Hello,

We are a service company that automates loading for machine shops, and we build and maintain our own equipment. We need a robot floor track: a carriage that runs along a row of machine tools, with a lifting column whose frame reaches over the machines. We expect to build 20 a year and aim for EUR 55,000 each, without controller and tool.

The tool and part weigh 250 kg. The tool has two feet 820 mm apart along the track, each with four M10 screws at 180 by 114 mm and two 10 mm dowels. Their middle must stand at least 0.85 m from the track's centreline. We need 9 m of usable travel at 0.5 m/s, and a mounting face that moves between 1.85 and 2.25 m above the floor at 0.16 m/s. The tool should return to each machine within 0.3 mm.

The floor strip is 14 m long and 1.7 m wide; only above 1 m may anything reach beyond it. The ceiling is clear to 2.8 m. The 200 mm concrete slab is up to 10 mm low in places. On the way in, nothing may be longer than 5.2 m or heavier than 1.5 t.

The machines stand close along one side, so routine service must be done from the aisle on the other. The hall has dust and oil mist, but no flying chips. Expect 60 lifts an hour, 4,000 hours a year, for ten years.

There is 400 V three-phase supply, with 4.4 kW for this machine. The amplifiers sit in our robot cabinet. The tool needs 400 V at 16 A, signals and air at 6 bar.

It runs in a fenced cell to EN ISO 10218-2. A power cut must not let the load drop, and if a limit switch fails, the machine must still stop safely at either end of both movements, fully loaded.

Regards,
Head of field equipment

## Design

## What an off-centre 250 kg does

The payload weighs 2.45 kN. I put the tool mount 954 mm from the centreline, which is 489 mm outside the machine-side rail. That tips the carriage with 1.2 kN m. The carriage and column, about 1,030 kg near the middle, hold it down with about 4 kN m, so the aisle-side blocks stay pressed on their rail.

With the lifting frame at about 220 kg, the lift carries (250 + 220) × 9.81 = 4.6 kN. The travel moves about 1,500 kg.

## Choices that shape the machine

| Choice | Alternative | Why it loses |
|---|---|---|
| Bed in three sections of 4.16 m | Two of 5.2 m | 10.4 m, less a 1.8 m deck and 0.16 m of overrun at each end, leaves 8.3 m of travel |
| Rack and pinion travel | Ball screw | An 80 mm screw over 11 m whips at about 80 rpm; 0.5 m/s at 20 mm lead takes 1,500 rpm |
| Lift slide on the column's aisle face | On its machine face | The lever to the blocks falls from 1.05 to about 0.58 m, but screw, motor and grease points face the machines |
| Ball screw lift, driven directly | Rack and pinion | 4.6 kN at 32 mm radius is 147 N m: a second reducer, with its backlash |
| Braced arms | Bare 100 by 80 by 5 arms | The tip sags 1.1 mm under the payload; with the brace, about 0.1 mm |

The frame therefore passes round both sides of the column. Its arms lie 820 mm apart, as the tool's feet do.

## A bed that can be carried in and levelled

Each section has two hollow beams with a trough between them. At 250 kg a metre, a section is about 1.04 t. Its length is 52 rail pitches of 80 mm, so the screw row runs on across the splices.

Seven feet a side stand 600 mm apart. Two M16 screws in each foot set the height and two hold it down. They leave 15 mm for a low floor. An upright key lines up neighbouring sections sideways and leaves their height free; ten M16 bolts close each splice.

The machine-side size 35 rail lies against a milled shoulder. The other lies free in its groove and is set from the carriage, so only one rail needs an accurate side face.

## Travel drive

Accelerating 1,500 kg at 0.5 m/s² takes 750 N. With about 550 N for seals and chain, the need is 1.3 kN. A 9.5 N m servo through a 20:1 reducer at 90% gives 171 N m, or 5.4 kN at the pinion's 31.8 mm radius. At the amplifier's 14 N m limit the reducer sees 252 N m, under its 260. The 9.5 N m hold up to 2,000 rpm. At 3,000 rpm, the motor's top speed, the carriage makes 0.5 m/s and needs 1.3 kN × 31.8 mm / (20 × 0.9) = 2.3 N m.

The reducer hangs in a turned cup on a slotted plate, and a push screw sets the mesh. A felt pinion oils the rack.

## Lift drive and column

The payload's moment at the lift blocks is 2.45 kN × 1.05 m = 2.6 kN m. Over blocks 300 mm apart that is 4.3 kN a block; the frame's own weight adds about a sixth.

The 40 by 10 ball screw needs 4.6 kN × 10 mm / (2π × 0.9) = 8.1 N m, and the servo gives 15. It runs at 960 rpm, while the screw whips only above 2,000. With the power off, the load turns the screw with 6.6 N m. The servo's brake holds 20 N m, but if it were the only one, its failure would drop the frame on anyone who had stepped in beneath. A second, spring-applied brake of 20 N m therefore grips a long journal at the screw's upper end, and either brake holds the load alone.

The column is a 400 mm box of 12 mm plate. Three walls have windows; the wall that carries the rails is closed. Its base reaches over the middle guide block on each side, so the moment goes into the rails and doesn't rest on the deck alone.

## When a switch fails

The loaded carriage and rotor bring about 300 J to a buffer. The motor at its limit adds 7.9 kN × 48 mm = 380 J. Each travel buffer takes 850 J.

At each end of the lift, two buffers take 850 J together, against about 425 J. Steel stop bars then carry at most 4.6 + 11.3 = 16 kN at rest.

## Materials and processes at 20 a year

The price aim settles this: plate and standard sections need no patterns or dies, and only the working faces are milled. Weldments are stress relieved before they are milled. The bed carries 5 mm of milling stock, the column 4 and plates 3.

| Pieces | Material | Process |
|---|---|---|
| Beam walls, trough floor, ribs, feet, end and joint plates | S235 | Laser cut, welded; joint faces milled, feet tapped |
| Rail seats | S355 | Sawn in halves; grooved and tapped after welding |
| Rack ledges | S235 | Sawn; milled and tapped after welding |
| Deck | S355 | Laser cut, milled, tapped |
| Column walls, base, gussets | S235 | Laser cut, welded; base milled |
| Hanger, arms, braces | S235 plate and hollow section | Laser cut or sawn, welded; joint faces milled |
| Stop bars | S355 | Laser cut, drilled, reamed |
| Block plates, nut bracket, striker | S235 | Sawn flat bar, machined |
| Drive cup | S235 | Turned |
| Felt post, pinion spacer, end washer | C45 | Turned |
| Chain trays | Galvanised DX51D | Laser cut, folded |
| Glide bars | Acetal | Sawn, tapped |

Rails, blocks, rack, pinion, reducer, servos, screw brake, ball screw, bearings, buffers and switches are bought.

## Eight lines to a moving carriage

Sockets stand beside the bed on the aisle side. Eight lines run through a drag chain to a junction box on the carriage. The tool's power, signals and air go on through a second chain behind the column to sockets on the far arm.

## Building and servicing it

1. Lay the pads, set and level the sections, bolt them together, then drill the floor through the pads.
2. Fit rails and racks. Pin each rack only once a gauge rack has set it.
3. Slide on the blocks, lower the deck and bolt on the column. Ream column base and deck together for dowels.
4. Fit the lift slide, the screw and its upper brake, stops and hanger. Grind the nut's shim to the measured gap, then add frame and braces.
5. Lower the travel drive and push it into mesh. Fit guard, oiling and wiring.

The felt pinion lifts out on its own plate and opens the mesh to view. A pump oils the six travel blocks, including those on the machine side. The lift's blocks and nut are greased by hand from the aisle.

## Check against the brief

- **Payload, 250 kg:** drives and stops sized for it, with its centre over the mount; load test to be done.
- **Tool interface and reach:** met for screws and reach; the plates, 820 mm apart, have four M10 holes each at 180 by 114 mm, and stand at 954 mm against 850. Each has two 10 mm dowel holes, whose places the buyer must still confirm.
- **Travel:** met; 10.36 m between limit switches, at 0.5 m/s.
- **Lift:** met; the mounting face moves from 1,824 to 2,284 mm between switches, at 0.16 m/s.
- **Return within 0.3 mm:** to be tested. Up to 0.1 mm in the mesh and 5 arcmin in the reducer (0.05 mm) make 0.15 mm at the carriage; the column adds to it. Nine metres of rack also grow 0.1 mm a degree. The column's sway and this growth against the floor's are to be worked out before release.
- **Floor strip and ceiling:** met; 12.48 m long, 1.51 m wide over the pads, 2.50 m high.
- **Way in:** met; the longest rigid piece is a 4.64 m rail, the drag chain comes rolled up, and a bed section weighs about 1.04 t.
- **Low floor:** met for the bed; 15 mm. The chain trays and the socket box are packed up there, with plates and longer screws that aren't in the model yet.
- **Slab, 200 mm:** not shown; the pads have holes for M16 bonded anchors, whose depth and pull must still be calculated.
- **Ten years, 2.4 million lifts:** met for screw and thrust bearing. At 4.8 kN, a little above the 4.6 kN carried, and a load factor of 1.2, the bearing lasts (47.5 / 5.76)³ = 560 million turns and the nut (53 / 5.76)³ = 780 million, against 2.4 million × 80 = 192 million. The other wearing parts are to be tested; first, the life of guide blocks, rack and reducer and the fatigue of the welds in frame and column need their own sums.
- **Supply:** met; at full speed the travel takes 1.3 kN × 0.5 m/s / 0.9 = 0.7 kW and the lift 4.6 kN × 0.16 m/s / 0.9 = 0.8 kW. The tool has its three lines.
- **Power cut:** met by calculation; each of the two brakes holds 20 N m against 6.6.
- **Failed switch:** buffer energy is covered at all four ends; to be tested.
- **Fenced cell, EN ISO 10218-2:** to be assessed with the cell.
- **Aisle-side service:** met for the lift's grease points. The felt pinion lies 0.8 m in from the deck's aisle edge, so reaching it is to be tested. Levelling the machine-side feet again needs access from that side. The machines leave little, so it must be done from the trough, over the beam, with the carriage driven clear; whether spanners reach screws and nuts that way is to be tested.
- **20 a year, EUR 55,000:** not costed. Laser-cut plate, standard sections, milling on working faces only and one accurate rail shoulder serve it.

Weak spots: rails and rack are uncovered, though the deck's ends are tapped for covers. With dust and oil mist in the hall this stays open: covers must be added, unless the makers of rails and rack accept them bare. Both of the lift's brakes act on one screw, so the frame must rest on its lower bars before anyone works under it. The aisle-side slide nearly doubles the load on the lift blocks.

design.py (build123d, millimetres) builds the pieces and their assembly, and ends with product, the parts list, where each made piece names the folder of its shop programs. Its other words: bodies: what moves as one, the first standing still; joins: how the copies of a body hold; joints: a tree, each at 0 in the pose drawn; stops: copies that meet at the end of a range; couples: gears, screws, belts and cables; followers: pushed along until they touch; cables: drawn only; order: each copy with the way it comes from, and how far; show: about six seconds of the product at work; carries: the load of its use; yearly: how many are made in a year; spec: the ratings, loads, sizes and flows of such a product; drives: what moves each axis; tools: tool points with their payload; unit: two parts of one bought reducer or screw; tolerances: datums, sizes and fits that matter, by piece. Part 1 of 4:

FILE: design.py
"""Robot floor track: a bed in three sections, a rack-driven carriage, a windowed column and a braced lifting frame.

x runs across the track toward the overhang, y along it from the near end, z up."""

from math import acos, atan, cos, degrees, pi, radians, sin, tan

from build123d import *


BED_STOCK, COLUMN_STOCK, PLATE_STOCK = 5, 4, 3  # milled off the datum faces, once a weldment is stress relieved
GRIND = 0.5  # ground off each side of a small plate that isn't welded
RING_EDGE = 0.5  # lead-in on bores, spigots and shaft ends
PIN_PLAY = 0.5  # under a dowel in its blind hole
CLEAR = {4: 4.5, 5: 5.5, 6: 6.6, 8: 9, 10: 11, 12: 13.5, 16: 17.5}  # ISO 273 clearance holes
COUNTERBORE = {4: (8, 4.4), 5: (10, 5.5), 6: (11, 6.5), 8: (15, 9), 10: (18, 11), 12: (20, 13)}  # diameter and depth for ISO 4762 heads
WASHER = {10: (10.5, 20, 2), 12: (13, 24, 2.5)}  # ISO 7089: bore, outside, thickness


def grid(xs, ys):
    return [(x, y) for x in xs for y in ys]


def row(count, pitch):
    """Evenly spaced places, centred on 0."""
    return [(k - (count - 1) / 2) * pitch for k in range(count)]


def ring(diameter, angles):
    return [(diameter / 2 * cos(radians(a)), diameter / 2 * sin(radians(a))) for a in angles]


CORNERS = (45, 135, 225, 315)

# ---- Bed
SECTIONS, SECTION_L = 3, 4160
BED_L = SECTIONS * SECTION_L
SECTION_YS = [BED_L / 2 + y for y in row(SECTIONS, SECTION_L)]
SPLICE_YS = [k * SECTION_L for k in range(1, SECTIONS)]
BED_Z = 60  # underside of the beams
END_T = 20
BEAM_L = SECTION_L - 2 * END_T
BEAM_IN, BEAM_OUT, WALL_H, WALL_T = 330, 495, 165, 10
BOTTOM_W = BEAM_OUT - BEAM_IN - 2 * WALL_T  # a flat bar closes each beam from below
PORT, PORT_Z, PORT_END = (75, 60, 15), 88, 590  # openings in the beams: length, height, corner
END_PORTS = row(2, SECTION_L - 2 * PORT_END)
MIDDLE_PORTS = [END_PORTS[0], END_PORTS[1] - 600]
SEAT_W, SEAT_T = 160, 25  # thickness under the rail
SEAT_L = BEAM_L / 2  # seats and ledges are butt-welded from two bars, and a section is milled half by half on a table of 2440
SEAT_X = BEAM_OUT - SEAT_W / 2
SEAT_Z = BED_Z + WALL_H + SEAT_T
FLOOR_Z, FLOOR_T = 152, 8
DRAIN, DRAINS = (60, 12), grid(row(2, BEAM_L - 380), row(2, 610))
RIB_T, RIB_H, RIB_SNIPE, RIB_HOLE = 10, FLOOR_Z - FLOOR_T - BED_Z, 12, (120, 36)
END_CHAMFER, BOSS_W, BOSS_H = 12, 144, 40
KEY_W, KEY_H, KEY_L, KEY_MID, KEY_SCREWS = 12, 8, 125, 66, row(2, 90)  # DIN 6885 key that lines up two sections
KEY_HOLES = grid([0], [KEY_MID + z for z in KEY_SCREWS])
END_FIXTURE_HOLES = grid(row(2, BEAM_IN + BEAM_OUT), [24])  # for the milling fixture; they also drain the beams
JOINT_HOLES = grid(row(2, 88), [FLOOR_Z - BED_Z + BOSS_H / 2])
SIDE_PAD, SIDE_PAD_END, SIDE_PAD_Z = (80, 90, 20), 62, 150
SIDE_PAD_HOLES = grid([0], row(2, 46))
FISH = (2 * SIDE_PAD_END + SIDE_PAD[0], SIDE_PAD[1], 12)  # ties two sections' side pads
FISH_HOLES = grid(row(2, 2 * SIDE_PAD_END), [y for _, y in SIDE_PAD_HOLES])

# ---- Feet
FOOT_YS = row(7, 600)
FOOT, FOOT_SCREW_X = (90, 220, 20), 548
FOOT_X = BEAM_OUT + FOOT[0] / 2
LEVEL_YS, HOLD_YS, LEVEL_L, HOLD_L, HOLD_TIP = row(2, 132), row(2, 44), 90, 110, 1  # hold-down screws stand fast in the pad, and their nuts follow the levelling
LEVEL_HOLES, HOLD_HOLES = grid([FOOT_SCREW_X - FOOT_X], LEVEL_YS), grid([FOOT_SCREW_X - FOOT_X], HOLD_YS)
HOLD_ADJUST, FLANGE_NUT = 10, (24, 16, 34.5, 2.4)  # cross slots let the anchored bed be lined up again; DIN 6923: across flats, height, flange, its thickness
FOOT_GUSSET_T, FOOT_GUSSET_YS, FOOT_GUSSET = 15, row(2, 200), (86, 65, 12, 6)  # reach, height, top land, toe
PAD_IN, PAD_W, TRAY_PAD_W, SOCKET_PAD_W, PAD_L, PAD_T, PAD_R = 430, 200, 285, 450, 300, 20, 8
PAD_HOLES = grid([FOOT_SCREW_X - PAD_IN], HOLD_YS)
ANCHOR_D, ANCHOR_HOLES = 18, grid([FOOT_SCREW_X - PAD_IN], row(2, 260))  # for M16 bonded anchors: in line with the hold-downs, and open from above

# ---- Size 35 profile rails with long, narrow blocks (ISO 12090-1)
RAIL_X, RAIL_W, RAIL_H, RAIL_PITCH, RAIL_BORE = 465, 34, 29, 80, (14, 12)
RAIL_WAIST = (24, 9, 12, 18, 21)  # width; heights at which the raceways begin and end
END_RAIL_L = SECTION_L - 3 * RAIL_PITCH  # the rail joints lie clear of the splices
MIDDLE_RAIL_L = BED_L - 2 * END_RAIL_L
PLUG_T = 3.5
BLOCK_W, BLOCK_H, BLOCK_L, BLOCK_STEEL_L, BLOCK_LIFT, BLOCK_PLAY = 70, 55, 138, 106, 7.5, 0.03
BLOCK_HOLES, BLOCK_THREAD = grid(row(2, 72), row(2, 50)), 12
NIPPLE = (8, 44, 10)  # oil or grease inlet on one end of a block: diameter, height, length
SEAT_HOLES = grid(row(SECTION_L // RAIL_PITCH, RAIL_PITCH), [SEAT_X - RAIL_X])
GROOVE_W = 40  # milled in the welded section. The right rail is cramped to its outer wall as it is screwed down; the left one lies free, and follows the carriage
SEAT_END_HOLES = grid([s * (BEAM_L / 2 - d) for s in (-1, 1) for d in (16, 46)], [23])
SEAT_FIXTURE_HOLES = grid(row(4, 1040), [23])  # for the milling fixture
TAP_DEPTH = 15  # of the M8 holes under the rails

# ---- Helical rack and pinion, module 3
MODULE, TEETH, TOOTH_PITCH, PRESSURE, BACKLASH = 3, 20, 10, 20, 0.1
HELIX = acos(MODULE * pi / TOOTH_PITCH)
FLANK = atan(tan(radians(PRESSURE)) / cos(HELIX))
PITCH_R = TEETH * TOOTH_PITCH / (2 * pi)
RACKS, RACK_L, RACK_SIDE, RACK_X, RACK_START, RACK_Z = 12, 1000, 29, 252, 330, 200
RACK_YS = [RACK_START + (k + 0.5) * RACK_L for k in range(RACKS)]
RACK_HOLE_X, RACK_HOLE_YS, RACK_PIN_YS, RACK_PIN, RACK_PIN_DEPTH = 19, row(8, 125), row(2, 750), (8, 40), 13.5
# The racks are set against the ledge's shoulder and to each other with a gauge rack, and only then drilled, reamed and pinned; one that bridges a splice is pinned on its near side alone
RACK_PINS = [rack + y for rack in RACK_YS for y in RACK_PIN_YS if (rack + y) // SECTION_L == (rack - RACK_L / 2) // SECTION_L]
RACK_SCREWS = [rack + y for rack in RACK_YS for y in RACK_HOLE_YS]
LEDGE_W, LEDGE_T, LEDGE_END, LEDGE_GAP = 80, 20, 25, 0.5
LEDGE_X, LEDGE_RELIEF = BEAM_IN - LEDGE_W / 2, (10, 4)  # width and depth, under the pinion's teeth
LEDGE_SEAT_W = RACK_X + RACK_SIDE - LEDGE_X + LEDGE_W / 2  # up to the shoulder
LEDGE_ENDS = [(LEDGE_END, SPLICE_YS[0] - LEDGE_GAP), (SPLICE_YS[0] + LEDGE_GAP, SPLICE_YS[1] - LEDGE_GAP), (SPLICE_YS[1] + LEDGE_GAP, BED_L - LEDGE_END)]
LEDGE_SEAMS = [RACK_START + k * RACK_L for k in (2, 6, 10)]
LEDGES = ("First ledge", "Second ledge", "Third ledge", "Fourth ledge", "Fifth ledge", "Sixth ledge")
LEDGE_SPANS = dict(zip(LEDGES, [span for (start, end), seam in zip(LEDGE_ENDS, LEDGE_SEAMS) for span in ((start, seam), (seam, end))]))

# ---- Carriage
DECK_W, DECK_L, DECK_T, DECK_Y, DECK_R, DECK_STOCK = 1150, 1800, 20, 1800, 5, 2  # faced on top; under it, a lane is milled over each rail
DECK_Z = SEAT_Z + BLOCK_H
DECK_TOP, DECK_UNDER = DECK_Z + DECK_T, DECK_Z - PLATE_STOCK
DECK_LANES = (3 - RAIL_X + BLOCK_W / 2, RAIL_X - BLOCK_W / 2)  # their inner edges: the left blocks stand clear, the right ones against it
DECK_EDGE_XS, DECK_EDGE_THREAD = row(2, 990), 12  # M6 in both ends, for rail covers
TRAVEL = [DECK_L / 2 - DECK_Y, BED_L - DECK_L / 2 - DECK_Y]
BLOCK_YS = row(3, 740)
HAND_HOLE_D, HAND_HOLES = 85, grid([305], row(2, 1510))
DECK_SLOT, DECK_SLOTS = (110, 24), grid(row(2, 892), row(2, 980))
EYE_HOLES = [(178, -675), (-178, -675), (178, 675), (-178, -412)]  # M16, for lifting eyes

# ---- Hydraulic buffers, M45 with a square rear flange
SHOCK_D, SHOCK_FLANGE, SHOCK_HOLES = 45, (57, 12), grid(row(2, 42), row(2, 42))
SHOCK_HEAD, SHOCK_ROD, SHOCK_PISTON, SHOCK_FLOOR = (35, 12), 14, (30, 10), 20
BUFFER, LIFT_BUFFER = (147, 48), (122, 25)  # length of the body, stroke

# ---- End stops and travel switches, low on the left of the bed
# A buffer takes 850 J. Should its switch fail, the loaded carriage and the rotor bring 300 J, and the motor at its limit adds 380 J over the stroke.
STRIKER, STRIKER_X, STRIKER_HOLES, STRIKER_THREAD = (50, 150, 105), -545, grid([0], row(3, 55)), 24
STRIKER_DOWELS, BUFFER_Z = grid([0], row(2, 55)), 222
STOP_Y = DECK_L / 2 - STRIKER[1] / 2 - BUFFER[0]  # from each end of the bed to the stop's face
STOP_PLATE, STOP_CORNER, STOP_Z = (87, 70, 20), 10, 185
STOP_HOLES = [(u - STRIKER_X - BEAM_OUT, v + BUFFER_Z - STOP_Z) for u, v in SHOCK_HOLES]
STOP_GUSSET, STOP_GUSSET_T, STOP_GUSSET_TOP = (87, 150, 70), 15, 225  # reach, length, narrow end
SWITCH, SWITCH_X, SWITCH_YS, SWITCH_HOLES = (40, 40, 35), STRIKER_X, (-490, -410, 410), [(-14, -14), (14, 14)]  # home, near limit, far limit
SWITCH_RECESS, SWITCH_PLUG = 6, (12, 12, 8)  # plug: diameter, under the deck, length
CAM, CAM_SLOT_YS, CAM_ADJUST, CAM_RECESS = (20, 200, 40), (-60, 20), 12, (11, 8)  # the switches pass 5 over it; stop plate and buffer lie beyond their range
CAM_BACK = 108  # from the stop plate to the cam's middle: a limit switch trips 112 before the buffer, and stopping takes 60
CAM_HOLES = grid([-SWITCH_X - BEAM_OUT], [CAM_BACK + y for y in CAM_SLOT_YS])

# ---- Drag chain, 26 x 125 inside, beside the left beam
CHAIN_X, CHAIN_W, CHAIN_H, CHAIN_R, CHAIN_PITCH, CHAIN_SIDE, CHAIN_BAR = -677, 141, 40, 100, 50, 8, (16, 3.5)
CHAIN_TAB, CHAIN_HOLE_XS, CHAIN_PLAY = (40, 7), row(2, 44), 0.3
CHAIN_CLAMP, CHAIN_CLAMP_AT, CHAIN_END = (20, 26), 70, 90  # each end has a strain relief that grips every line; places from the end's screws
TOOL_LINES = (12, 9, 10)  # diameters: the tool's power, signals and air
CHAIN_LINES = list(zip(row(8, 14), (*TOOL_LINES, 9, 11, 8, 8, 11)))  # place across the chain, diameter
TRAY_W, TRAY_H, TRAY_T, TRAY_GAP, START_TRAY_L = 152, 80, 2, 2, 1300
TRAY_L, TRAY_MID = SECTION_L / 2 - TRAY_GAP, SECTION_L / 4  # half a section each, end to end
TRAY_HALVES = {"Chain tray": ((0, 1), (1, -1)), "Socket tray": ((1, 1),), "Glide tray": ((2, -1), (2, 1))}  # section, and its far or near half
TRAY_HOLES = grid(CHAIN_HOLE_XS, [y - TRAY_MID for y in FOOT_YS[4:]])
START_TRAY_Y, SOCKET_TRAY_Y = SECTION_YS[0] - (TRAY_GAP + START_TRAY_L) / 2, SECTION_YS[1] + TRAY_MID
START_TRAY_HOLES = grid(CHAIN_HOLE_XS, [SECTION_YS[0] + y - START_TRAY_Y for y in FOOT_YS[1:3]])
CHAIN_FIXED_Y, SOCKET_Y, EARTH_Y = SECTION_YS[1] + FOOT_YS[4], SECTION_YS[1] + FOOT_YS[5], SECTION_YS[1] + FOOT_YS[5] + 220
TRAY_WINDOW, TRAY_WINDOW_Y, TRAY_WINDOW_Z = (230, 18), SOCKET_Y - SOCKET_TRAY_Y, 18  # the lines leave by it, under the glide bar
TRAY_EARTH, EARTH_BOSS, EARTH_BOSS_Z = (0, EARTH_Y - SOCKET_TRAY_Y), (25, 25, 12), 100
GLIDE, GLIDE_EDGE, GLIDE_SCREWS = (690, 16, 14), 2, row(3, 300)  # from the fixed end to the far end, bars on both walls carry the upper run at the lower run's height
GLIDE_YS, GLIDE_Z = row(3, GLIDE[0] + TRAY_GAP), TRAY_T + CHAIN_H - GLIDE[2] / 2
SOCKET_GLIDE_YS = GLIDE_YS[1:]
TRAY_PAD_HOLES = grid([-CHAIN_X - PAD_IN + x for x in CHAIN_HOLE_XS], [0])
CHAIN_Z = PAD_T + TRAY_T
CHAIN_TOP = CHAIN_Z + 2 * CHAIN_R + CHAIN_H
CHAIN_MOVING_Y = DECK_Y + 620
CHAIN_BEND_Y = CHAIN_MOVING_Y + TRAVEL[0] / 2 - 70
CHAIN_ARM_T, CHAIN_ARM_R, CHAIN_ARM_W, CHAIN_ARM_XS = 5, 6, 70, (-720, -565, -505)  # tip, step, root
CHAIN_ARM_HOLES = grid([-527], row(2, 40))
SOCKET_X, SOCKET_BOX, SOCKET_PITCH, SOCKET, SOCKET_GLAND, SOCKET_FLOOR = -830, (70, 50), 28, (22, 15), (18, 15), 7  # box: width, height; socket and gland: diameter, length


def socket_holes(count):
    return grid([0], row(2, count * SOCKET_PITCH + 20))


SOCKET_PAD_HOLES = [(-SOCKET_X - PAD_IN, y) for _, y in socket_holes(len(CHAIN_LINES))]

# ---- Servo, 130 frame, and two-stage planetary reducer
MOTOR_SIDE, MOTOR_FLANGE, MOTOR_CAP, MOTOR_PILOT, MOTOR_SHAFT = 130, 14, (112, 50), (110, 4), (22, 55)
TRAVEL_MOTOR_L, LIFT_MOTOR_L = 220, 270
MOTOR_HOLES = ring(145, CORNERS)
MOTOR_PLUGS, MOTOR_PLUG_REACH, MOTOR_PLUG_ENTRY = ((26, 70, 11), (22, 25, 8)), 100, 10  # power with brake, encoder: diameter, place from the motor's back, cable
RATIO, REDUCER_L, REDUCER_D, REDUCER_FLANGE, REDUCER_PILOT = 20, 165, 115, (145, 16), (110, 12)
REDUCER_HOLES, REDUCER_ADAPTER, REDUCER_HUB = ring(130, CORNERS), 45, (56, 62)
CLAMP_X, CLAMP_SEAT, CLAMP_SLIT, CLAMP_W = 19, 6, 2, 16  # a clamping hub's M6 screw: off the axis, from the slit; slit, width of the collar
REDUCER_CLAMP_Z = REDUCER_L - 12 - CLAMP_W / 2
SHAFT_D, SHAFT_L, SHAFT_COLLAR, SHAFT_KEY = 32, 64, (42, 14), (10, 8, 40)  # DIN 6885 key
KEYSEAT, KEYWAY = 5, 3.3
PINION_W, PINION_HUB, PINION_Z = 30, (52, 46), RACK_Z + 1  # hub: diameter, length with the teeth
PINION_X, PINION_Y = RACK_X + MODULE - PITCH_R, DECK_Y + 300
REDUCER_Z = PINION_Z + 1 + SHAFT_L
SPACER = (42, SHAFT_D + 0.2, REDUCER_Z - SHAFT_COLLAR[1] - PINION_Z - PINION_HUB[1])
END_WASHER = (40, 13, 6)
DRIVE_PLATE, DRIVE_R = (230, 210, 20 - 2 * GRIND), 10
DRIVE_SLOTS, DRIVE_SLOT_W, DRIVE_ADJUST = grid(row(2, 176), row(2, 168)), 14.5, 8
CUP_D, CUP_PLAY, CUP_BORE, CUP_FLANGE, CUP_EDGE, CUP_HOLES = 168, 0.2, 150, (200, 10), 1, ring(184, (0, 90, 180, 270))
CUP_NECK = DECK_TOP + DRIVE_PLATE[2] - REDUCER_Z + REDUCER_PILOT[1]  # up to the flange, which sets the pinion square and at its height
CUP_L = CUP_NECK + CUP_FLANGE[1]
FELT_Y, FELT_W, FELT_Z, FELT_BORE, FELT_PLAY = PINION_Y + 170, 26, RACK_Z + 2, 12, 0.2
FELT_PLATE, FELT_SLOTS, FELT_OIL_HOLE = (180, 104, 15), grid(row(2, 140), [0]), (45, 0, 8)  # it lifts out with the felt, and opens the mesh to view; hole: place, diameter
POST_D, POST_SPIGOT, POST_JOURNAL, POST_PORT = 25, (16, 6), (FELT_BORE - 0.1, FELT_W + 2 * FELT_PLAY), 45
POST_L, POST_BORE = DECK_TOP - FELT_Z, 52
POST_THREADS = ((6, 12), (10, 20))  # size and depth: at the felt's end, at the plate's end
POST_SPIGOT_PLAY = 0.04
POST_OIL_HOLES = ((POST_PORT, 5), (18, 3))  # height and diameter: inlet, outlet
FITTING, FITTING_STUD, FITTING_THREAD = (10, 15), 7, 8.5  # M6 push-in fitting: across flats, length
FELT_WASHER = (24, 6.4, 1.6)
DRIVE_OPENING, FELT_OPENING = CUP_D + 8, (110, 90, 10)
DRIVE_SHIFT = 8  # the drive is lowered this far out of mesh
PUSH_BLOCK, PUSH_GAP, PUSH_HOLES, PUSH_SCREW_L = (25, 80, 24), 14, grid([0], row(2, 52)), 55
PUSH_X, PUSH_Z = PINION_X - DRIVE_PLATE[0] / 2 - PUSH_GAP - PUSH_BLOCK[0] / 2, DRIVE_PLATE[2] / 2

# ---- Pinion guard, hung under the deck: it clears rack and ledge by less than a finger, and its halves slide off along the track with the drive in place
GUARD_XS, GUARD_YS, GUARD_Z, GUARD_T, GUARD_END_T, GUARD_GAP, GUARD_SPLIT = (122, 322), (PINION_Y - 120, FELT_Y + 60), 170, 4, 12, 6, 2
GUARD_L = (GUARD_YS[1] - GUARD_YS[0] - GUARD_SPLIT) / 2
GUARD_LIP, GUARD_SKIRT_Z = BEAM_IN - LEDGE_W - GUARD_GAP, RACK_Z + BED_STOCK + GUARD_GAP
GUARD_SCREW_XS, GUARD_THREAD = (150, 300), 16
GUARD_HOLES = grid(GUARD_SCREW_XS, (GUARD_YS[0] - GUARD_END_T / 2, GUARD_YS[1] + GUARD_END_T / 2))

# ---- Cable holders, under the deck and up the column's back
CLIP_OPENING, CLIP_WALL, CLIP_W, CLIP_FOOT, CLIP_THREAD = (50, 36), 2, 12, (22, 4), 10
CLIP_SCREW_X = CLIP_OPENING[0] / 2 + CLIP_WALL + CLIP_FOOT[0] / 2
CLIP_LANE, CLIP_YS = 384, (1480, 1760, 2200)
COLUMN_CLIP_X, COLUMN_CLIP_ZS = 0, (700, 1000, 1400, 1700, 2000, 2300)
GROMMET_WALL, GROMMET_LIP = 3, (3, 2)

# ---- Oil pump, a distributor for each side, and junction box, behind the column
PUMP, PUMP_AT, PUMP_FOOT, PUMP_HOLES = (110, 70, 160), (90, DECK_Y + 640), (110, 110, 4), grid([0], row(2, 92))
DISTRIBUTOR, DISTRIBUTORS, DISTRIBUTOR_HOLES = (30, 80, 14), grid(row(2, 796), [DECK_Y + 210]), grid([0], row(2, 62))
OUTLET_YS, OUTLET_SLOT, OUTLET_L = row(3, 12), (44, 20), 8
BOX, BOX_AT, BOX_LUG, GLAND = (280, 160, 120), (-280, DECK_Y + 790), (18, 3), (22, 20)
BOX_HOLES = grid(row(2, BOX[0] + BOX_LUG[0]), row(2, 136))
DECK_EARTH = (BOX_AT[0] + BOX[0] / 2 + 70, BOX_AT[1])
GLANDS_IN, GLANDS_OUT = [(y, z) for z in (80, 40) for y in row(4, 28)], grid(row(7, 38), (35, 80))  # in its left side, in its front

# ---- Column
COL_X, COL_Y, COL_W, COL_H, COL_T, CAP_T = 142, 1690, 400, 2140, 12, 15
COL_LEFT, COL_INNER = COL_X - COL_W / 2, COL_W - 2 * COL_T
BASE_XS, BASE_L, BASE_T, BASE_R = (-600, 365), 530, 25 - PLATE_STOCK, 6
COL_Z = DECK_TOP + BASE_T
BASE_HOLES = grid((-560, -400, -240, 0, 315), row(2, 470)) + grid((-560, -330, 300), row(2, 80))
BASE_FIXTURE_HOLES = grid(row(2, 240), row(2, 240))  # inside the column, for the milling fixture
BASE_DOWELS, DOWEL, DOWEL_DEPTH = [(330, -120), (-480, 120)], (12, 24), 12.5  # reamed through the base once it is screwed down, as the striker's are through the deck
BASE_ACCESS_D = 14  # over each block screw that the base covers
WINDOW_W, SIDE_WINDOW_W, WINDOW_H, WINDOW_R = 240, 175, 160, 20
WINDOW_ZS = [309 + 238 * k for k in range(8)]
DIAPHRAGM_ZS, DIAPHRAGM_T, DIAPHRAGM_HOLE, DIAPHRAGM_SNIPE = (100, 895, 1375), 10, (260, 50), 12
GUSSET_T, GUSSET_Y, SMALL_GUSSET_X = 20, 170, 162
LONG_GUSSET, LONG_GUSSET_HOLE = (212, 330, 38, 12), (72, 82, 70)  # reach, height, top land, toe; hole: out, up, diameter
SIDE_GUSSET, SIDE_GUSSET_HOLE = (135, 330, 42, 12), (56, 75, 56)
SMALL_GUSSET = (58, 250, 22, 12)
RAIL_PAD = (2120, 100, 25)  # its top is bevelled
RAIL_GROOVE, RAIL_GROOVE_R = (1380, 40), 8  # milled in the welded column, above the gussets; the rail lies against its near side
LIFT_RAIL_Y, LIFT_RAIL_X = (COL_W - RAIL_PAD[1]) / 2, COL_LEFT - RAIL_PAD[2] + COLUMN_STOCK
LIFT_RAIL_L, LIFT_RAIL_Z = 14 * RAIL_PITCH, 1680

# ---- Lifting frame
LIFT = 540  # between the two stop bars
HANGER_Z, HANGER_H = 1194, 454
HANGER_TOP, HANGER_MID = HANGER_Z + HANGER_H, HANGER_Z + HANGER_H / 2
LIFT_BLOCK_ZS = row(2, 300)
BLOCK_PLATE, BLOCK_PLATE_HOLES, BLOCK_PLATE_DOWEL, BLOCK_PLATE_SINK = (HANGER_H, 100, 32), grid(row(2, 170), row(2, 76)), (10, 20), 12
PLATE_DOWEL_DEPTH, PANEL_DOWEL_DEPTH = 13.5, 7.5
FAR_DOWEL_HOLE = 11.5  # the near plate's dowel locates the hanger; the far one has the screws' play, so that its plate follows its rail
PANEL_X, PANEL_T, PANEL_W, PANEL_TAB = LIFT_RAIL_X - BLOCK_H - BLOCK_PLATE[2], 12, 870, (940, 120)
PANEL_BACK = PANEL_X - PANEL_T
PANEL_WINDOW, PANEL_WINDOWS = (90, 110, 10), grid(row(2, 730), (190, 315))
PANEL_RIB, PANEL_RIB_Y, PANEL_RIB_ZS = (105, 20, 10), 260, (16, 158, 280, 356, 444)
PANEL_STRIP = 112  # the ribs stand on raw strips; between and beside these, the welded hanger is milled for block plates, nut and braces
PANEL_FIXTURE_HOLES = grid(row(2, 2 * PANEL_RIB_Y), (130, 320))  # for the milling fixture
LOWER_TUBE, UPPER_TUBE = (910, 100, 100, 5), (876, 80, 80, 4)  # length, width, height, wall
CHEEK_T, CHEEK_TOP, CHEEK_WAIST, CHEEK_FOOT = 12, 172, 30, 134  # widths from the panel's back
CHEEK_RIB = (HANGER_H - LOWER_TUBE[2], 20, 10)
ARM, ARM_Y, ARM_X = (1450, 80, 100, 5), 410, 345
PLATE, PLATE_XS = (240, 140, 12), (-271, 954)
ARM_Z = HANGER_TOP + 2 * PLATE[2]
TIP_HOLES, REAR_HOLES = grid(row(2, 180), row(2, 114)), grid((-98, -22), row(2, 114))
# Every face of the frame's six joints is milled after welding and left bare; each joint is set true and then reamed for two dowels. The top plates' dowel holes locate the tool
FRAME_DOWEL, TIP_DOWELS, REAR_DOWELS, FOOT_DOWELS = (10, 24), grid([45], row(2, 114)), grid([-60], row(2, 114)), grid(row(2, 92), [0])
ARM_RIB, ARM_CAP_T = ((PLATE[1] - ARM[1]) / 2 - 2, ARM[2], 12), 4
CROSS, CROSS_XS = (2 * ARM_Y - ARM[1], 80, 80, 4), (-335, 1025)
BRACE_SIDE, BRACE_WALL, BRACE_ANGLE = 60, 4, 19.5
CROSS_VENT, BRACE_VENT = 4, 16  # both tubes are welded shut, and breathe by these in the furnace
BRACE_FOOT, BRACE_FOOT_HOLES = (120, PANEL_TAB[1], 12), grid(row(2, 92), row(2, 80))
BRACE_X, BRACE_Z = PANEL_X + BRACE_FOOT[2], HANGER_Z + BRACE_FOOT[1] / 2  # where its axis leaves the foot plate
BRACE_L = (HANGER_TOP - BRACE_Z) / sin(radians(BRACE_ANGLE))
STOP_BAR, STOP_BAR_X, STOP_BAR_R, STOP_BAR_SCREW_XS = (220, 36, 25), -88, 12, (-22, 6)
STOP_DOWEL, STOP_DOWEL_X, STOP_DOWEL_DEPTH = (12, 36), COL_LEFT - 12, 18.5  # carries the bar's load into the rail pad's edge
STOP_BAR_TAP_XS = (-115, -97)  # a second pair of bars, on the column's back, shares the load and carries the switches
BUTTON_D, BUTTON_H, BUTTON_STUD = 20, 8, 15
STOP_BAR_ZS = (HANGER_Z - BUTTON_H - STOP_BAR[1] / 2, HANGER_TOP + LIFT + BUTTON_H + STOP_BAR[1] / 2)
STOP_BAR_HOLES, STOP_BAR_TAPS, STOP_BAR_DOWEL = (grid([x - STOP_BAR_X for x in xs], [0]) for xs in (STOP_BAR_SCREW_XS, STOP_BAR_TAP_XS, [STOP_DOWEL_X]))
BUTTON_X = PANEL_X - PANEL_T / 2
WALL_HOLES = grid([x - COL_X for x in STOP_BAR_SCREW_XS], [z - COL_Z for z in STOP_BAR_ZS])
WALL_CLIP_HOLES = grid([COLUMN_CLIP_X - CLIP_SCREW_X - COL_X], [z - COL_Z for z in COLUMN_CLIP_ZS])

# ---- Lift drive, between the rails: 40 x 10 ball screw in supports of the BK30 and BF30 section
# With 4.8 kN on them and a load factor of 1.2, nut and thrust bearing last 780 and 560 million turns: over 5 million cycles of 500 up and down.
SUPPORT, SUPPORT_AXIS, SUPPORT_CROWN, BK_L, BF_L, JOURNAL_D = (128, 89, 78), 51, 76, 60, 32, 30  # width, height, height of the lugs
BK_HOLES, BF_HOLES, RUN_OUT_D = grid(row(2, 33), row(2, 102)), grid([0], row(2, 102)), 16  # the wall is open behind each, for the tap
BEARING_PAD, BEARING_STEP = (70, 140, 20 - COLUMN_STOCK), 20  # the fixed support stands on a step of its pad
SCREW_X = COL_LEFT - BEARING_PAD[2] - SUPPORT_AXIS
SCREW_D, LEAD, SCREW_END = 40, 10, (22, 40)
LIFT_MOTOR_Z, BF_Z = 700, 2270
LOCK_NUT, SUPPORT_COLLAR = (48, 20), 3
COUPLING, COUPLING_HUB = (55, 78), 30  # its jaws still drive if their spider fails
COUPLING_Z = LIFT_MOTOR_Z + MOTOR_SHAFT[1] - COUPLING_HUB
COUPLING_CLAMP_ZS = (CLAMP_W / 2, COUPLING[1] - CLAMP_W / 2)
LIFT_KEY, LIFT_KEYSEAT, LIFT_KEYWAY = (6, 6, 25), 3.5, 2.8  # DIN 6885, in the coupling's two hubs and the upper brake's
SCREW_Z = COUPLING_Z + COUPLING[1] - COUPLING_HUB
BK_Z = SCREW_Z + SCREW_END[1] + LOCK_NUT[1] + SUPPORT_COLLAR + BK_L / 2
MOTOR_PLATE, MOTOR_PLATE_EAR, MOTOR_PLATE_SCREW_YS = (MOTOR_SIDE, 23), (176, 22), row(2, 154)
MOTOR_PAD = (42, MOTOR_PLATE_EAR[0], 10 - COLUMN_STOCK)  # milled with the rails' and supports' seats; the plate lies against its step, centred on the screw by a setting ring
MOTOR_PAD_LOW = 1  # above the motor's flange
MOTOR_PAD_HOLES = grid([MOTOR_PLATE[1] / 2], MOTOR_PLATE_SCREW_YS)
BRAKE_Z, BRAKE, BRAKE_OUTLET = 2360, (120, 60), (12, 51, 15)  # a second brake, on the screw's upper end, stands on a motor plate that is turned over. Case: diameter, height; cable outlet: diameter, height, length
BRAKE_ROTOR = [(40, 8, 40), (90, 14, 24)]  # hub and disc: diameter, from, to
SCREW_TOP = BRAKE_Z + BRAKE_ROTOR[0][2] - SCREW_Z
BRAKE_KEY_Z = SCREW_TOP - (BRAKE_ROTOR[0][2] - BRAKE_ROTOR[0][1]) / 2
NUT_BODY, NUT_FLANGE, NUT_HOLES = (63, 79), (93, 70, 14), ring(78, (45, 75, 105, 135, 225, 255, 285, 315))  # DIN 69051
SAFETY_NUT, GREASE_NIPPLE, GREASE_HOLE = (58, 30), (8, 14), 20  # the nut is greased through a hole in the panel
NUT_BRACKET, NUT_SHIM_T = (83, 176, 60), 4 - 2 * GRIND  # the shim is ground to the gap that is measured at assembly
NUT_Z = HANGER_MID - NUT_BRACKET[2] / 2
NUT_BRACKET_HOLES = grid(row(2, 124), (15, 45))  # across, up
# Two buffers at each end, 850 J together, stop the nut's bracket; the black bars only take what is left at rest, 16 kN at most.
# Should a switch fail, frame, payload, screw, rotor and brake disc bring 38 J, and weight and motor add 390 J over the stroke.
LIFT_BUFFER_X, LIFT_BUFFER_YS, LIFT_BUFFER_SPARE = -100, row(2, 136), 1  # stroke that is left when the frame is on its bars
SHELF, SHELF_NOTCH = (74, COL_W - 2 * RAIL_PAD[1], 25), SCREW_D + 6
SHELF_ZS = (NUT_Z - LIFT_BUFFER[0] - LIFT_BUFFER_SPARE, NUT_Z + NUT_BRACKET[2] + LIFT + LIFT_BUFFER[0] + LIFT_BUFFER_SPARE)  # the faces that the buffers stand on
SHELF_HOLES = [(LIFT_BUFFER_X - COL_LEFT + u, y + v) for y in LIFT_BUFFER_YS for u, v in SHOCK_HOLES]
SENSOR_D, SENSOR_L, SENSOR_GAP, SENSOR_Y = 12, 55, 2, 101  # they see the hanger's panel, between its ribs and the braces
SENSOR_LEAD = 40  # a switch trips so far before its bar, and stays tripped; the motor stops the frame in 6, one brake alone in 24
SENSOR_ZS = row(2, STOP_BAR[1] + 2 * (BUTTON_H + SENSOR_LEAD))
SENSOR_BRACKET_T, SENSOR_BRACKET_R, SENSOR_BRACKET_XS, SENSOR_BRACKET_LEG, SENSOR_BRACKET_H, SENSOR_ADJUST = 4, 4, (-135, -85), 116, 160, 10

# ---- Lift chain, 26 x 50 inside: it hangs behind the column and brings the tool's lines to sockets on the far arm
LIFT_CHAIN_W, LIFT_CHAIN_X, LIFT_CHAIN_HOLES, LIFT_CHAIN_LINES = 66, 55, row(2, 30), list(zip(row(3, -15), TOOL_LINES))
LIFT_CHAIN_Y = COL_Y + (COL_W / 2 + ARM_Y - ARM[1] / 2) / 2  # midway between the column and the arm
LIFT_CHAIN_ZS = (COL_Z + sum(WINDOW_ZS[-2:]) / 2, ARM_Z + ARM[2] / 2)  # fixed end, moving end
LIFT_CHAIN_BEND_Z = LIFT_CHAIN_ZS[1] - CHAIN_R
LUG = (120, 40, 10)
LUG_HOLES = grid([LIFT_CHAIN_Y - COL_Y - COL_W / 2 - LUG[0] / 2 + y for y in LIFT_CHAIN_HOLES], [0])
TOOL_BOX_X = 440
ARM_HOLES = [(TOOL_BOX_X - ARM_X + y, 0) for _, y in socket_holes(len(TOOL_LINES))]  # in both arms, so that one piece serves

LOW = (Align.CENTER, Align.CENTER, Align.MIN)
HIGH = (Align.CENTER, Align.CENTER, Align.MAX)


def raised(points, z):
    return [(x, y, z) for x, y in points]


# ================= Shapes that several pieces share


def rims(part, *places):
    """The round edges on a part's z axis, each given by its diameter and height."""
    rounds = [edge for edge in part.edges().filter_by(GeomType.CIRCLE) if edge.is_closed]
    return [min(rounds, key=lambda edge: abs(edge.radius - d / 2) + (edge.arc_center - Vector(0, 0, z)).length) for d, z in places]


def flat(length, width, thickness, holes=(), d=0):
    """A rectangular plate or bar on z = 0, with through holes of one size."""
    with BuildPart() as part:
        Box(length, width, thickness, align=LOW)
        if holes:
            with Locations(*holes):
                Hole(d / 2)
    return part.part


def box_tube(length, width, height, wall):
    """EN 10219 hollow section along x."""
    with BuildPart() as part:
        with BuildSketch(Plane.YZ):
            RectangleRounded(width, height, 2 * wall)
            RectangleRounded(width - 2 * wall, height - 2 * wall, wall, mode=Mode.SUBTRACT)
        extrude(amount=length / 2, both=True)
    return part.part


def gusset(sizes, thickness, hole=None):
    reach, height, land, toe = sizes
    with BuildPart() as part:
        with BuildSketch():
            Polygon((0, 0), (reach, 0), (reach, toe), (land, height), (0, height), align=None)
            if hole:
                with Locations(hole[:2]):
                    Circle(hole[2] / 2, mode=Mode.SUBTRACT)
        extrude(amount=thickness)
    return part.part


def collar(outside, bore, length, edge=0):
    with BuildPart() as part:
        Cylinder(outside / 2, length, align=LOW)
        Hole(bore / 2)
        if edge:
            chamfer(part.edges().filter_by(GeomType.CIRCLE), edge)
    return part.part


# ================= Bed


def beam_wall(ports):
    with BuildPart() as part:
        with BuildSketch():
            Rectangle(BEAM_L, WALL_H, align=(Align.CENTER, Align.MIN))
            with Locations(*grid(ports, [PORT_Z])):
                RectangleRounded(*PORT, mode=Mode.SUBTRACT)
        extrude(amount=WALL_T)
    return part.part


def make_beam_wall():
    return beam_wall(END_PORTS)


def make_middle_wall():
    return beam_wall(MIDDLE_PORTS)


def make_beam_bottom():
    return flat(BEAM_L, BOTTOM_W, WALL_T)


def seat_holes(points, end):
    """Those of a section's holes that fall on the bar at one of its ends, from that bar's middle."""
    return [(x - end * SEAT_L / 2, y) for x, y in points if end * x > 0]


def groove_y(master):
    return SEAT_X - RAIL_X + master * (GROOVE_W - RAIL_W) / 2


def seat(end, master):
    with BuildPart() as part:
        Box(SEAT_L, SEAT_W, SEAT_T + BED_STOCK, align=LOW)
        with Locations((0, groove_y(master), SEAT_T)):
            Box(SEAT_L, GROOVE_W, BED_STOCK, align=LOW, mode=Mode.SUBTRACT)
        with Locations(*raised(seat_holes(SEAT_HOLES, end), SEAT_T)):
            Hole(4, TAP_DEPTH)
        for points, d in ((SEAT_END_HOLES, 10), (SEAT_FIXTURE_HOLES, CLEAR[6])):
            with Locations(*seat_holes(points, end)):
                Hole(d / 2)
    return part.part


SEATS = {"Near master seat": (-1, True), "Far master seat": (1, True), "Near rail seat": (1, False), "Far rail seat": (-1, False)}  # the left ones lie turned half round


def ledge_holes(name, ys):
    """The rack's screws or pins that fall on one ledge, from its middle."""
    start, end = LEDGE_SPANS[name]
    return grid([y - (start + end) / 2 for y in ys if start < y < end], [LEDGE_X - RACK_X - RACK_HOLE_X])


def ledge(name):
    start, end = LEDGE_SPANS[name]
    with BuildPart() as part:
        Box(end - start, LEDGE_W, LEDGE_T + BED_STOCK, align=LOW)
        for width, depth in ((LEDGE_SEAT_W, 0), LEDGE_RELIEF):
            with Locations((0, (LEDGE_W - width) / 2, LEDGE_T - depth)):
                Box(end - start, width, LEDGE_T, align=LOW, mode=Mode.SUBTRACT)
        with Locations(*ledge_holes(name, RACK_SCREWS)):
            Hole(4)
        with Locations(*raised(ledge_holes(name, RACK_PINS), LEDGE_T)):
            Hole(RACK_PIN[0] / 2, RACK_PIN_DEPTH)
    return part.part


def make_trough_floor():
    with BuildPart() as part:
        with BuildSketch():
            Rectangle(BEAM_L, 2 * BEAM_IN)
            with Locations(*DRAINS):
                SlotOverall(*DRAIN, mode=Mode.SUBTRACT)
        extrude(amount=FLOOR_T)
    return part.part


def make_cross_rib():
    with BuildPart() as part:
        with BuildSketch() as outline:
            Rectangle(2 * BEAM_IN, RIB_H)
            chamfer(outline.vertices().group_by(Axis.Y)[-1], RIB_SNIPE)
            SlotOverall(*RIB_HOLE, mode=Mode.SUBTRACT)
        extrude(amount=RIB_T)
    return part.part


def end_plate(bolted):
    floor, top = FLOOR_Z - BED_Z, SEAT_Z + BED_STOCK - BED_Z
    half = [(BEAM_OUT, 0), (BEAM_OUT, top), (BEAM_OUT - SEAT_W, top), (BEAM_OUT - SEAT_W, WALL_H), (BEAM_IN, WALL_H), (BEAM_IN, floor), (BOSS_W / 2, floor), (BOSS_W / 2, floor + BOSS_H)]
    with BuildPart() as part:
        with BuildSketch() as outline:
            Polygon(*half, *[(-x, y) for x, y in reversed(half)], align=None)
            chamfer(outline.vertices().group_by(Axis.Y)[0], END_CHAMFER)
            with Locations(*grid((-RAIL_X, RAIL_X), [top])):
                Rectangle(GROOVE_W, 2 * (BED_STOCK + 1), mode=Mode.SUBTRACT)
        extrude(amount=END_T)
        with Locations((0, 0, END_T)):
            Box(KEY_W, 2 * top, KEY_H, mode=Mode.SUBTRACT)
        with Locations(*END_FIXTURE_HOLES):
            Hole(CLEAR[6] / 2)
        if bolted:
            with Locations(*JOINT_HOLES):
                Hole(CLEAR[16] / 2)
            with Locations(*KEY_HOLES):
                Hole(2)
    return part.part


def make_end_plate():
    return end_plate(False)


def make_joint_plate():
    return end_plate(True)


def make_side_pad():
    return flat(*SIDE_PAD, SIDE_PAD_HOLES, 16)


def make_fish_plate():
    return flat(*FISH, FISH_HOLES, CLEAR[16])


def make_foot_plate():
    with BuildPart() as part:
        Box(*FOOT, align=LOW)
        with Locations(*LEVEL_HOLES):
            Hole(8)
        with BuildSketch():
            with Locations(*HOLD_HOLES):
                SlotCenterToCenter(HOLD_ADJUST, CLEAR[16])
        extrude(amount=FOOT[2], mode=Mode.SUBTRACT)
    return part.part


def make_foot_gusset():
    return gusset(FOOT_GUSSET, FOOT_GUSSET_T)


def pad(width, tray_holes):
    with BuildPart() as part:
        with BuildSketch():
            RectangleRounded(width, PAD_L, PAD_R, align=(Align.MIN, Align.CENTER))
            with Locations(*ANCHOR_HOLES):
                Circle(ANCHOR_D / 2, mode=Mode.SUBTRACT)
        extrude(amount=PAD_T)
        with Locations(*PAD_HOLES):
            Hole(8)
        if tray_holes:
            with Locations(*tray_holes):
                Hole(2.5)
    return part.part


def make_floor_pad():
    return pad(PAD_W, [])


def make_tray_pad():
    return pad(TRAY_PAD_W, TRAY_PAD_HOLES)


def make_socket_pad():
    return pad(SOCKET_PAD_W, TRAY_PAD_HOLES + SOCKET_PAD_HOLES)


def make_stop_plate():
    with BuildPart() as part:
        with BuildSketch() as outline:
            Rectangle(*STOP_PLATE[:2], align=(Align.MIN, Align.MIN))
            chamfer(outline.vertices().group_by(Axis.X)[-1], STOP_CORNER)
        extrude(amount=STOP_PLATE[2])
        with Locations(*STOP_HOLES):
            Hole(4)
    return part.part


def make_stop_gusset():
    reach, length, narrow = STOP_GUSSET
    with BuildPart() as part:
        with BuildSketch():
            Polygon((0, 0), (reach, 0), (narrow, length), (0, length), align=None)
        extrude(amount=STOP_GUSSET_T)
        with Locations(*CAM_HOLES):
            Hole(3)
    return part.part


def make_switch_cam():
    with BuildPart() as part:
        Box(*CAM, align=LOW)
        for width, depth in ((CLEAR[6], CAM[2]), CAM_RECESS):
            with BuildSketch(Plane.XY.offset(CAM[2])):
                with Locations(*grid([0], CAM_SLOT_YS)):
                    SlotCenterToCenter(CAM_ADJUST, width, rotation=90)
            extrude(amount=-depth, mode=Mode.SUBTRACT)
    return part.part


def glide_holes(ys):
    return [y + screw for y in ys for screw in GLIDE_SCREWS]


def tray(length, holes, glides=(), window=False):
    with BuildPart() as part:
        with BuildSketch(Plane.XZ) as section:
            Rectangle(TRAY_W, TRAY_H, align=(Align.CENTER, Align.MIN))
            fillet(section.vertices().group_by(Axis.Y)[0], 2 * TRAY_T)
            with Locations((0, TRAY_T + TRAY_H)):
                RectangleRounded(TRAY_W - 2 * TRAY_T, 2 * TRAY_H, TRAY_T, mode=Mode.SUBTRACT)
        extrude(amount=length / 2, both=True)
        with Locations(*holes):
            Hole(CLEAR[5] / 2)
        if glides:
            with Locations(Plane.YZ):
                with Locations(*grid(glide_holes(glides), [GLIDE_Z])):
                    Hole(CLEAR[6] / 2)
        if window:
            with Locations((-TRAY_W / 2, TRAY_WINDOW_Y, TRAY_WINDOW_Z)):
                Box(4 * TRAY_T, *TRAY_WINDOW, mode=Mode.SUBTRACT)
    return part.part


def make_start_tray():
    return tray(START_TRAY_L, START_TRAY_HOLES)


def make_chain_tray():
    return tray(TRAY_L, TRAY_HOLES)


def make_socket_tray():
    return tray(TRAY_L, [*TRAY_HOLES, TRAY_EARTH], SOCKET_GLIDE_YS, window=True)


def make_glide_tray():
    return tray(TRAY_L, TRAY_HOLES, GLIDE_YS)


def make_glide_bar():
    """Bevelled at both ends; the tray's wide holes leave it room to swell."""
    with BuildPart() as part:
        Box(*GLIDE)
        chamfer(part.edges().filter_by(Axis.Y).group_by(Axis.Z)[-1], GLIDE_EDGE)
        with Locations(Plane.XZ):
            with Locations(*grid(GLIDE_SCREWS, [0])):
                Hole(2.5)
    return part.part


def make_earth_boss():
    return flat(*EARTH_BOSS, [(0, 0)], 6)


# ================= Carriage


def on_deck(points, x, y):
    """A pattern about the place x, y, in the deck's own coordinates."""
    return [(x + u, y - DECK_Y + v) for u, v in points]


DECK_BLOCK_HOLES = [(x + v, y + u) for x, y in grid((-RAIL_X, RAIL_X), BLOCK_YS) for u, v in BLOCK_HOLES]
DECK_STRIKER_HOLES = on_deck(STRIKER_HOLES, STRIKER_X, DECK_Y)
DECK_DOWELS, DECK_STRIKER_DOWELS = on_deck(BASE_DOWELS, COL_X, COL_Y), on_deck(STRIKER_DOWELS, STRIKER_X, DECK_Y)
DECK_GUARD_HOLES = on_deck(GUARD_HOLES, 0, 0)
DECK_CLIP_HOLES = on_deck(grid(row(2, 2 * (CLIP_LANE - CLIP_SCREW_X)), CLIP_YS), 0, 0)
DECK_TAPS = {
    16: EYE_HOLES,
    12: on_deck(BASE_HOLES, COL_X, COL_Y) + on_deck(DRIVE_SLOTS, PINION_X, PINION_Y),
    10: on_deck(FELT_SLOTS, PINION_X, FELT_Y),
    8: on_deck(PUSH_HOLES, PUSH_X, PINION_Y) + on_deck(CHAIN_ARM_HOLES, 0, CHAIN_MOVING_Y),
    6: on_deck(PUMP_HOLES, *PUMP_AT) + [p for place in DISTRIBUTORS for p in on_deck(DISTRIBUTOR_HOLES, *place)] + on_deck(BOX_HOLES, *BOX_AT) + on_deck([(0, 0)], *DECK_EARTH),
    5: [p for y in SWITCH_YS for p in on_deck(SWITCH_HOLES, SWITCH_X, DECK_Y + y)],
}


def make_deck():
    """z = 0 is the floor of the lanes, which lies on the blocks."""
    with BuildPart() as part:
        with BuildSketch(Plane.XY.offset(-PLATE_STOCK)):
            RectangleRounded(DECK_W, DECK_L, DECK_R)
            with Locations(*HAND_HOLES):
                Circle(HAND_HOLE_D / 2, mode=Mode.SUBTRACT)
            with Locations(*DECK_SLOTS):
                SlotOverall(*DECK_SLOT, rotation=90, mode=Mode.SUBTRACT)
            with Locations(*on_deck([(-DRIVE_SHIFT / 2, 0)], PINION_X, PINION_Y)):
                SlotCenterToCenter(DRIVE_SHIFT, DRIVE_OPENING, mode=Mode.SUBTRACT)
            with Locations(*on_deck([(0, 0)], PINION_X, FELT_Y)):
                RectangleRounded(*FELT_OPENING, mode=Mode.SUBTRACT)
            with Locations(*on_deck(DISTRIBUTORS, 0, 0)):
                SlotOverall(*OUTLET_SLOT, rotation=90, mode=Mode.SUBTRACT)
        extrude(amount=PLATE_STOCK + DECK_T)
        for x, outward in zip(DECK_LANES, (Align.MAX, Align.MIN)):
            with Locations((x, 0)):
                Box(DECK_W, DECK_L, PLATE_STOCK, align=(outward, Align.CENTER, Align.MAX), mode=Mode.SUBTRACT)
        for size, points in ((6, DECK_GUARD_HOLES), (8, DECK_BLOCK_HOLES), (12, DECK_STRIKER_HOLES)):
            with Locations(*raised(points, DECK_T)):
                CounterBoreHole(CLEAR[size] / 2, COUNTERBORE[size][0] / 2, COUNTERBORE[size][1])
        for size, points in DECK_TAPS.items():
            with Locations(*points):
                Hole(size / 2)
        with Locations(*raised(DECK_DOWELS, DECK_T)):
            Cylinder(DOWEL[0] / 2, DOWEL_DEPTH, align=HIGH, mode=Mode.SUBTRACT)
        with Locations(*DECK_STRIKER_DOWELS):
            Hole(DOWEL[0] / 2)
        with Locations(*raised(DECK_CLIP_HOLES, -PLATE_STOCK)):
            Cylinder(2.5, CLIP_THREAD, align=LOW, mode=Mode.SUBTRACT)
        for way in (1, -1):
            with Locations(Plane.XZ.offset(way * (DECK_L - DECK_EDGE_THREAD) / 2)):
                with Locations(*grid(DECK_EDGE_XS, [DECK_T / 2])):
                    Cylinder(3, DECK_EDGE_THREAD, mode=Mode.SUBTRACT)
    return part.part


def make_striker():
    with BuildPart() as part:
        Box(*STRIKER, align=HIGH)
        with Locations(*STRIKER_HOLES):
            Hole(6, STRIKER_THREAD)
        with Locations(*STRIKER_DOWELS):
            Hole(DOWEL[0] / 2, DOWEL_DEPTH)
    return part.part


CHAIN_ARM_DROP = DECK_Z - CHAIN_TOP - CHAIN_ARM_T


def make_chain_arm():
    """A stepped strip; z = 0 is the face that the chain hangs from."""
    tip, step, root = CHAIN_ARM_XS
    t, r, drop = CHAIN_ARM_T, CHAIN_ARM_R, CHAIN_ARM_DROP
    with BuildPart() as part:
        with BuildSketch(Plane.XZ) as section:
            Polygon((tip, 0), (step + t, 0), (step + t, drop), (root, drop), (root, drop + t), (step, drop + t), (step, t), (tip, t), align=None)
            for corner, radius in (((step + t, 0), r + t), ((step, drop + t), r + t), ((step, t), r), ((step + t, drop), r)):
                fillet(section.vertices().sort_by_distance(corner)[0], radius)
        extrude(amount=CHAIN_ARM_W / 2, both=True)
        with Locations(*CHAIN_ARM_HOLES):
            Hole(CLEAR[8] / 2)
        with Locations(*grid([CHAIN_X + x for x in CHAIN_HOLE_XS], [0])):
            Hole(CLEAR[5] / 2)
    return part.part


def make_drive_plate():
    """Ground on both faces, and bored for the cup."""
    with BuildPart() as part:
        with BuildSketch():
            RectangleRounded(*DRIVE_PLATE[:2], DRIVE_R)
            Circle(CUP_D / 2, mode=Mode.SUBTRACT)
            with Locations(*DRIVE_SLOTS):
                SlotCenterToCenter(DRIVE_ADJUST, DRIVE_SLOT_W, mode=Mode.SUBTRACT)
        extrude(amount=DRIVE_PLATE[2])
        chamfer(rims(part, (CUP_D, DRIVE_PLATE[2])), CUP_EDGE)
        with Locations(*CUP_HOLES):
            Hole(4)
    return part.part

def make_drive_cup():
    """Hangs by its flange, and sinks the reducer through the deck. Its floor has the reducer's 110 H7 pilot and 130 bolt circle."""
    with BuildPart() as part:
        Cylinder((CUP_D - CUP_PLAY) / 2, CUP_L, align=LOW)
        with Locations((0, 0, CUP_NECK)):
            Cylinder(CUP_FLANGE[0] / 2, CUP_FLANGE[1], align=LOW)
        Hole(REDUCER_PILOT[0] / 2)
        with Locations((0, 0, CUP_L)):
            Hole(CUP_BORE / 2, CUP_L - REDUCER_PILOT[1])
        chamfer(rims(part, (CUP_D, 0), (CUP_FLANGE[0], CUP_L), (CUP_BORE, CUP_L), REDUCER_PILOT), CUP_EDGE)
        with Locations(*REDUCER_HOLES, *CUP_HOLES):
            Hole(CLEAR[8] / 2)
    return part.part


def make_felt_plate():
    with BuildPart() as part:
        with BuildSketch():
            RectangleRounded(*FELT_PLATE[:2], DRIVE_R)
            with Locations(*FELT_SLOTS):
                SlotCenterToCenter(DRIVE_ADJUST, CLEAR[10], mode=Mode.SUBTRACT)
        extrude(amount=FELT_PLATE[2])
        with Locations(FELT_OIL_HOLE[:2]):
            Hole(FELT_OIL_HOLE[2] / 2)
        Hole(CLEAR[10] / 2)
        Cylinder(POST_SPIGOT[0] / 2, POST_SPIGOT[1] + 1, align=LOW, mode=Mode.SUBTRACT)
        with Locations((0, 0, POST_SPIGOT[1] + 1)):
            Cone(POST_SPIGOT[0] / 2, 0, POST_SPIGOT[0] / 2 / tan(radians(59)), align=LOW, mode=Mode.SUBTRACT)
    return part.part


def make_pinion_spacer():
    return collar(*SPACER, RING_EDGE)


def make_end_washer():
    return collar(*END_WASHER, RING_EDGE)


def make_felt_post():
    """Axle of the felt pinion. Oil enters by the side port and leaves through the journal."""
    journal, length = POST_JOURNAL
    with BuildPart() as part:
        with BuildSketch(Plane.XZ):
            top, spigot = POST_L + POST_SPIGOT[1], POST_SPIGOT[0] - POST_SPIGOT_PLAY
            Polygon((0, 0), (journal / 2, 0), (journal / 2, length), (POST_D / 2, length), (POST_D / 2, POST_L), (spigot / 2, POST_L), (spigot / 2, top), (0, top), align=None)
        revolve(axis=Axis.Z)
        chamfer(rims(part, (journal, 0), (spigot, top)), RING_EDGE)
        Cylinder(2.5, POST_BORE, align=LOW, mode=Mode.SUBTRACT)
        Cylinder(POST_THREADS[0][0] / 2, POST_THREADS[0][1], align=LOW, mode=Mode.SUBTRACT)
        with Locations((0, 0, top)):
            Hole(POST_THREADS[1][0] / 2, POST_THREADS[1][1])
        for z, d in POST_OIL_HOLES:
            with Locations(Plane.YZ.shift_origin((0, 0, z))):
                Cylinder(d / 2, POST_D, align=LOW, mode=Mode.SUBTRACT)
        with Locations(Plane.YZ.shift_origin((0, 0, POST_PORT)).offset(POST_D / 2)):
            Hole(3, FITTING_THREAD)
    return part.part


def make_push_block():
    with BuildPart() as part:
        Box(*PUSH_BLOCK, align=LOW)
        with Locations(*PUSH_HOLES):
            Hole(CLEAR[8] / 2)
        with Locations(Plane.YZ.shift_origin((0, 0, PUSH_Z))):
            Hole(4)
    return part.part


def make_guard_end():
    """x and y are the product's x and z; the notch passes the rack."""
    (left_x, right_x), over, behind = GUARD_XS, RACK_Z + RACK_SIDE + GUARD_GAP, RACK_X + RACK_SIDE + GUARD_GAP
    with BuildPart() as part:
        with BuildSketch():
            Polygon((left_x, GUARD_Z), (GUARD_LIP, GUARD_Z), (GUARD_LIP, over), (behind, over), (behind, GUARD_SKIRT_Z), (right_x, GUARD_SKIRT_Z), (right_x, DECK_UNDER), (left_x, DECK_UNDER), align=None)
        extrude(amount=GUARD_END_T)
        with Locations(Plane.XZ.offset(-DECK_UNDER)):
            with Locations(*grid(GUARD_SCREW_XS, [GUARD_END_T / 2])):
                Cylinder(3, GUARD_THREAD, align=LOW, mode=Mode.SUBTRACT)
    return part.part


def make_guard_pan():
    """Floor and left wall; the origin is under the wall's outside."""
    reach, height, t = GUARD_LIP - GUARD_XS[0], DECK_UNDER - GUARD_T - GUARD_Z, GUARD_T
    with BuildPart() as part:
        with BuildSketch(Plane.XZ) as section:
            Polygon((0, 0), (reach, 0), (reach, t), (t, t), (t, height), (0, height), align=None)
            fillet(section.vertices().sort_by_distance((0, 0))[0], 2 * t)
            fillet(section.vertices().sort_by_distance((t, t))[0], t)
        extrude(amount=GUARD_L / 2, both=True)
    return part.part


def make_guard_skirt():
    with BuildPart() as part:
        Box(GUARD_L, DECK_UNDER - GUARD_T - GUARD_SKIRT_Z, GUARD_T, align=(Align.CENTER, Align.MIN, Align.MIN))
    return part.part


# ================= Column

BASE_ACCESS = [(x, y) for x, y in [(u - COL_X, v + DECK_Y - COL_Y) for u, v in DECK_BLOCK_HOLES] if BASE_XS[0] < x < BASE_XS[1] and abs(y) < BASE_L / 2]


def make_column_base():
    with BuildPart() as part:
        with BuildSketch():
            with Locations((sum(BASE_XS) / 2, 0)):
                RectangleRounded(BASE_XS[1] - BASE_XS[0], BASE_L, BASE_R)
        extrude(amount=BASE_T)
        with Locations(*raised(BASE_HOLES, BASE_T)):
            CounterBoreHole(CLEAR[12] / 2, COUNTERBORE[12][0] / 2, COUNTERBORE[12][1])
        with Locations(*BASE_DOWELS):
            Hole(DOWEL[0] / 2)
        with Locations(*BASE_ACCESS):
            Hole(BASE_ACCESS_D / 2)
        with Locations(*BASE_FIXTURE_HOLES):
            Hole(CLEAR[6] / 2)
    return part.part


def column_wall(width, window_width, *holes):
    with BuildPart() as part:
        with BuildSketch():
            Rectangle(width, COL_H, align=(Align.CENTER, Align.MIN))
            if window_width:
                with Locations(*grid([0], WINDOW_ZS)):
                    RectangleRounded(window_width, WINDOW_H, WINDOW_R, mode=Mode.SUBTRACT)
        extrude(amount=COL_T)
        for points, d in holes:
            with Locations(*points):
                Hole(d / 2)
    return part.part


RAIL_WALL_HOLES = [(y, height - COL_Z) for z, y in MOTOR_PAD_HOLES for height in (LIFT_MOTOR_Z + z, BRAKE_Z - z)]
RUN_OUT_HOLES = [(y, middle - COL_Z + z) for middle, holes in ((BK_Z, BK_HOLES), (BF_Z, BF_HOLES)) for z, y in holes]


def make_front_wall():
    return column_wall(COL_W, WINDOW_W, (WALL_HOLES, 10))
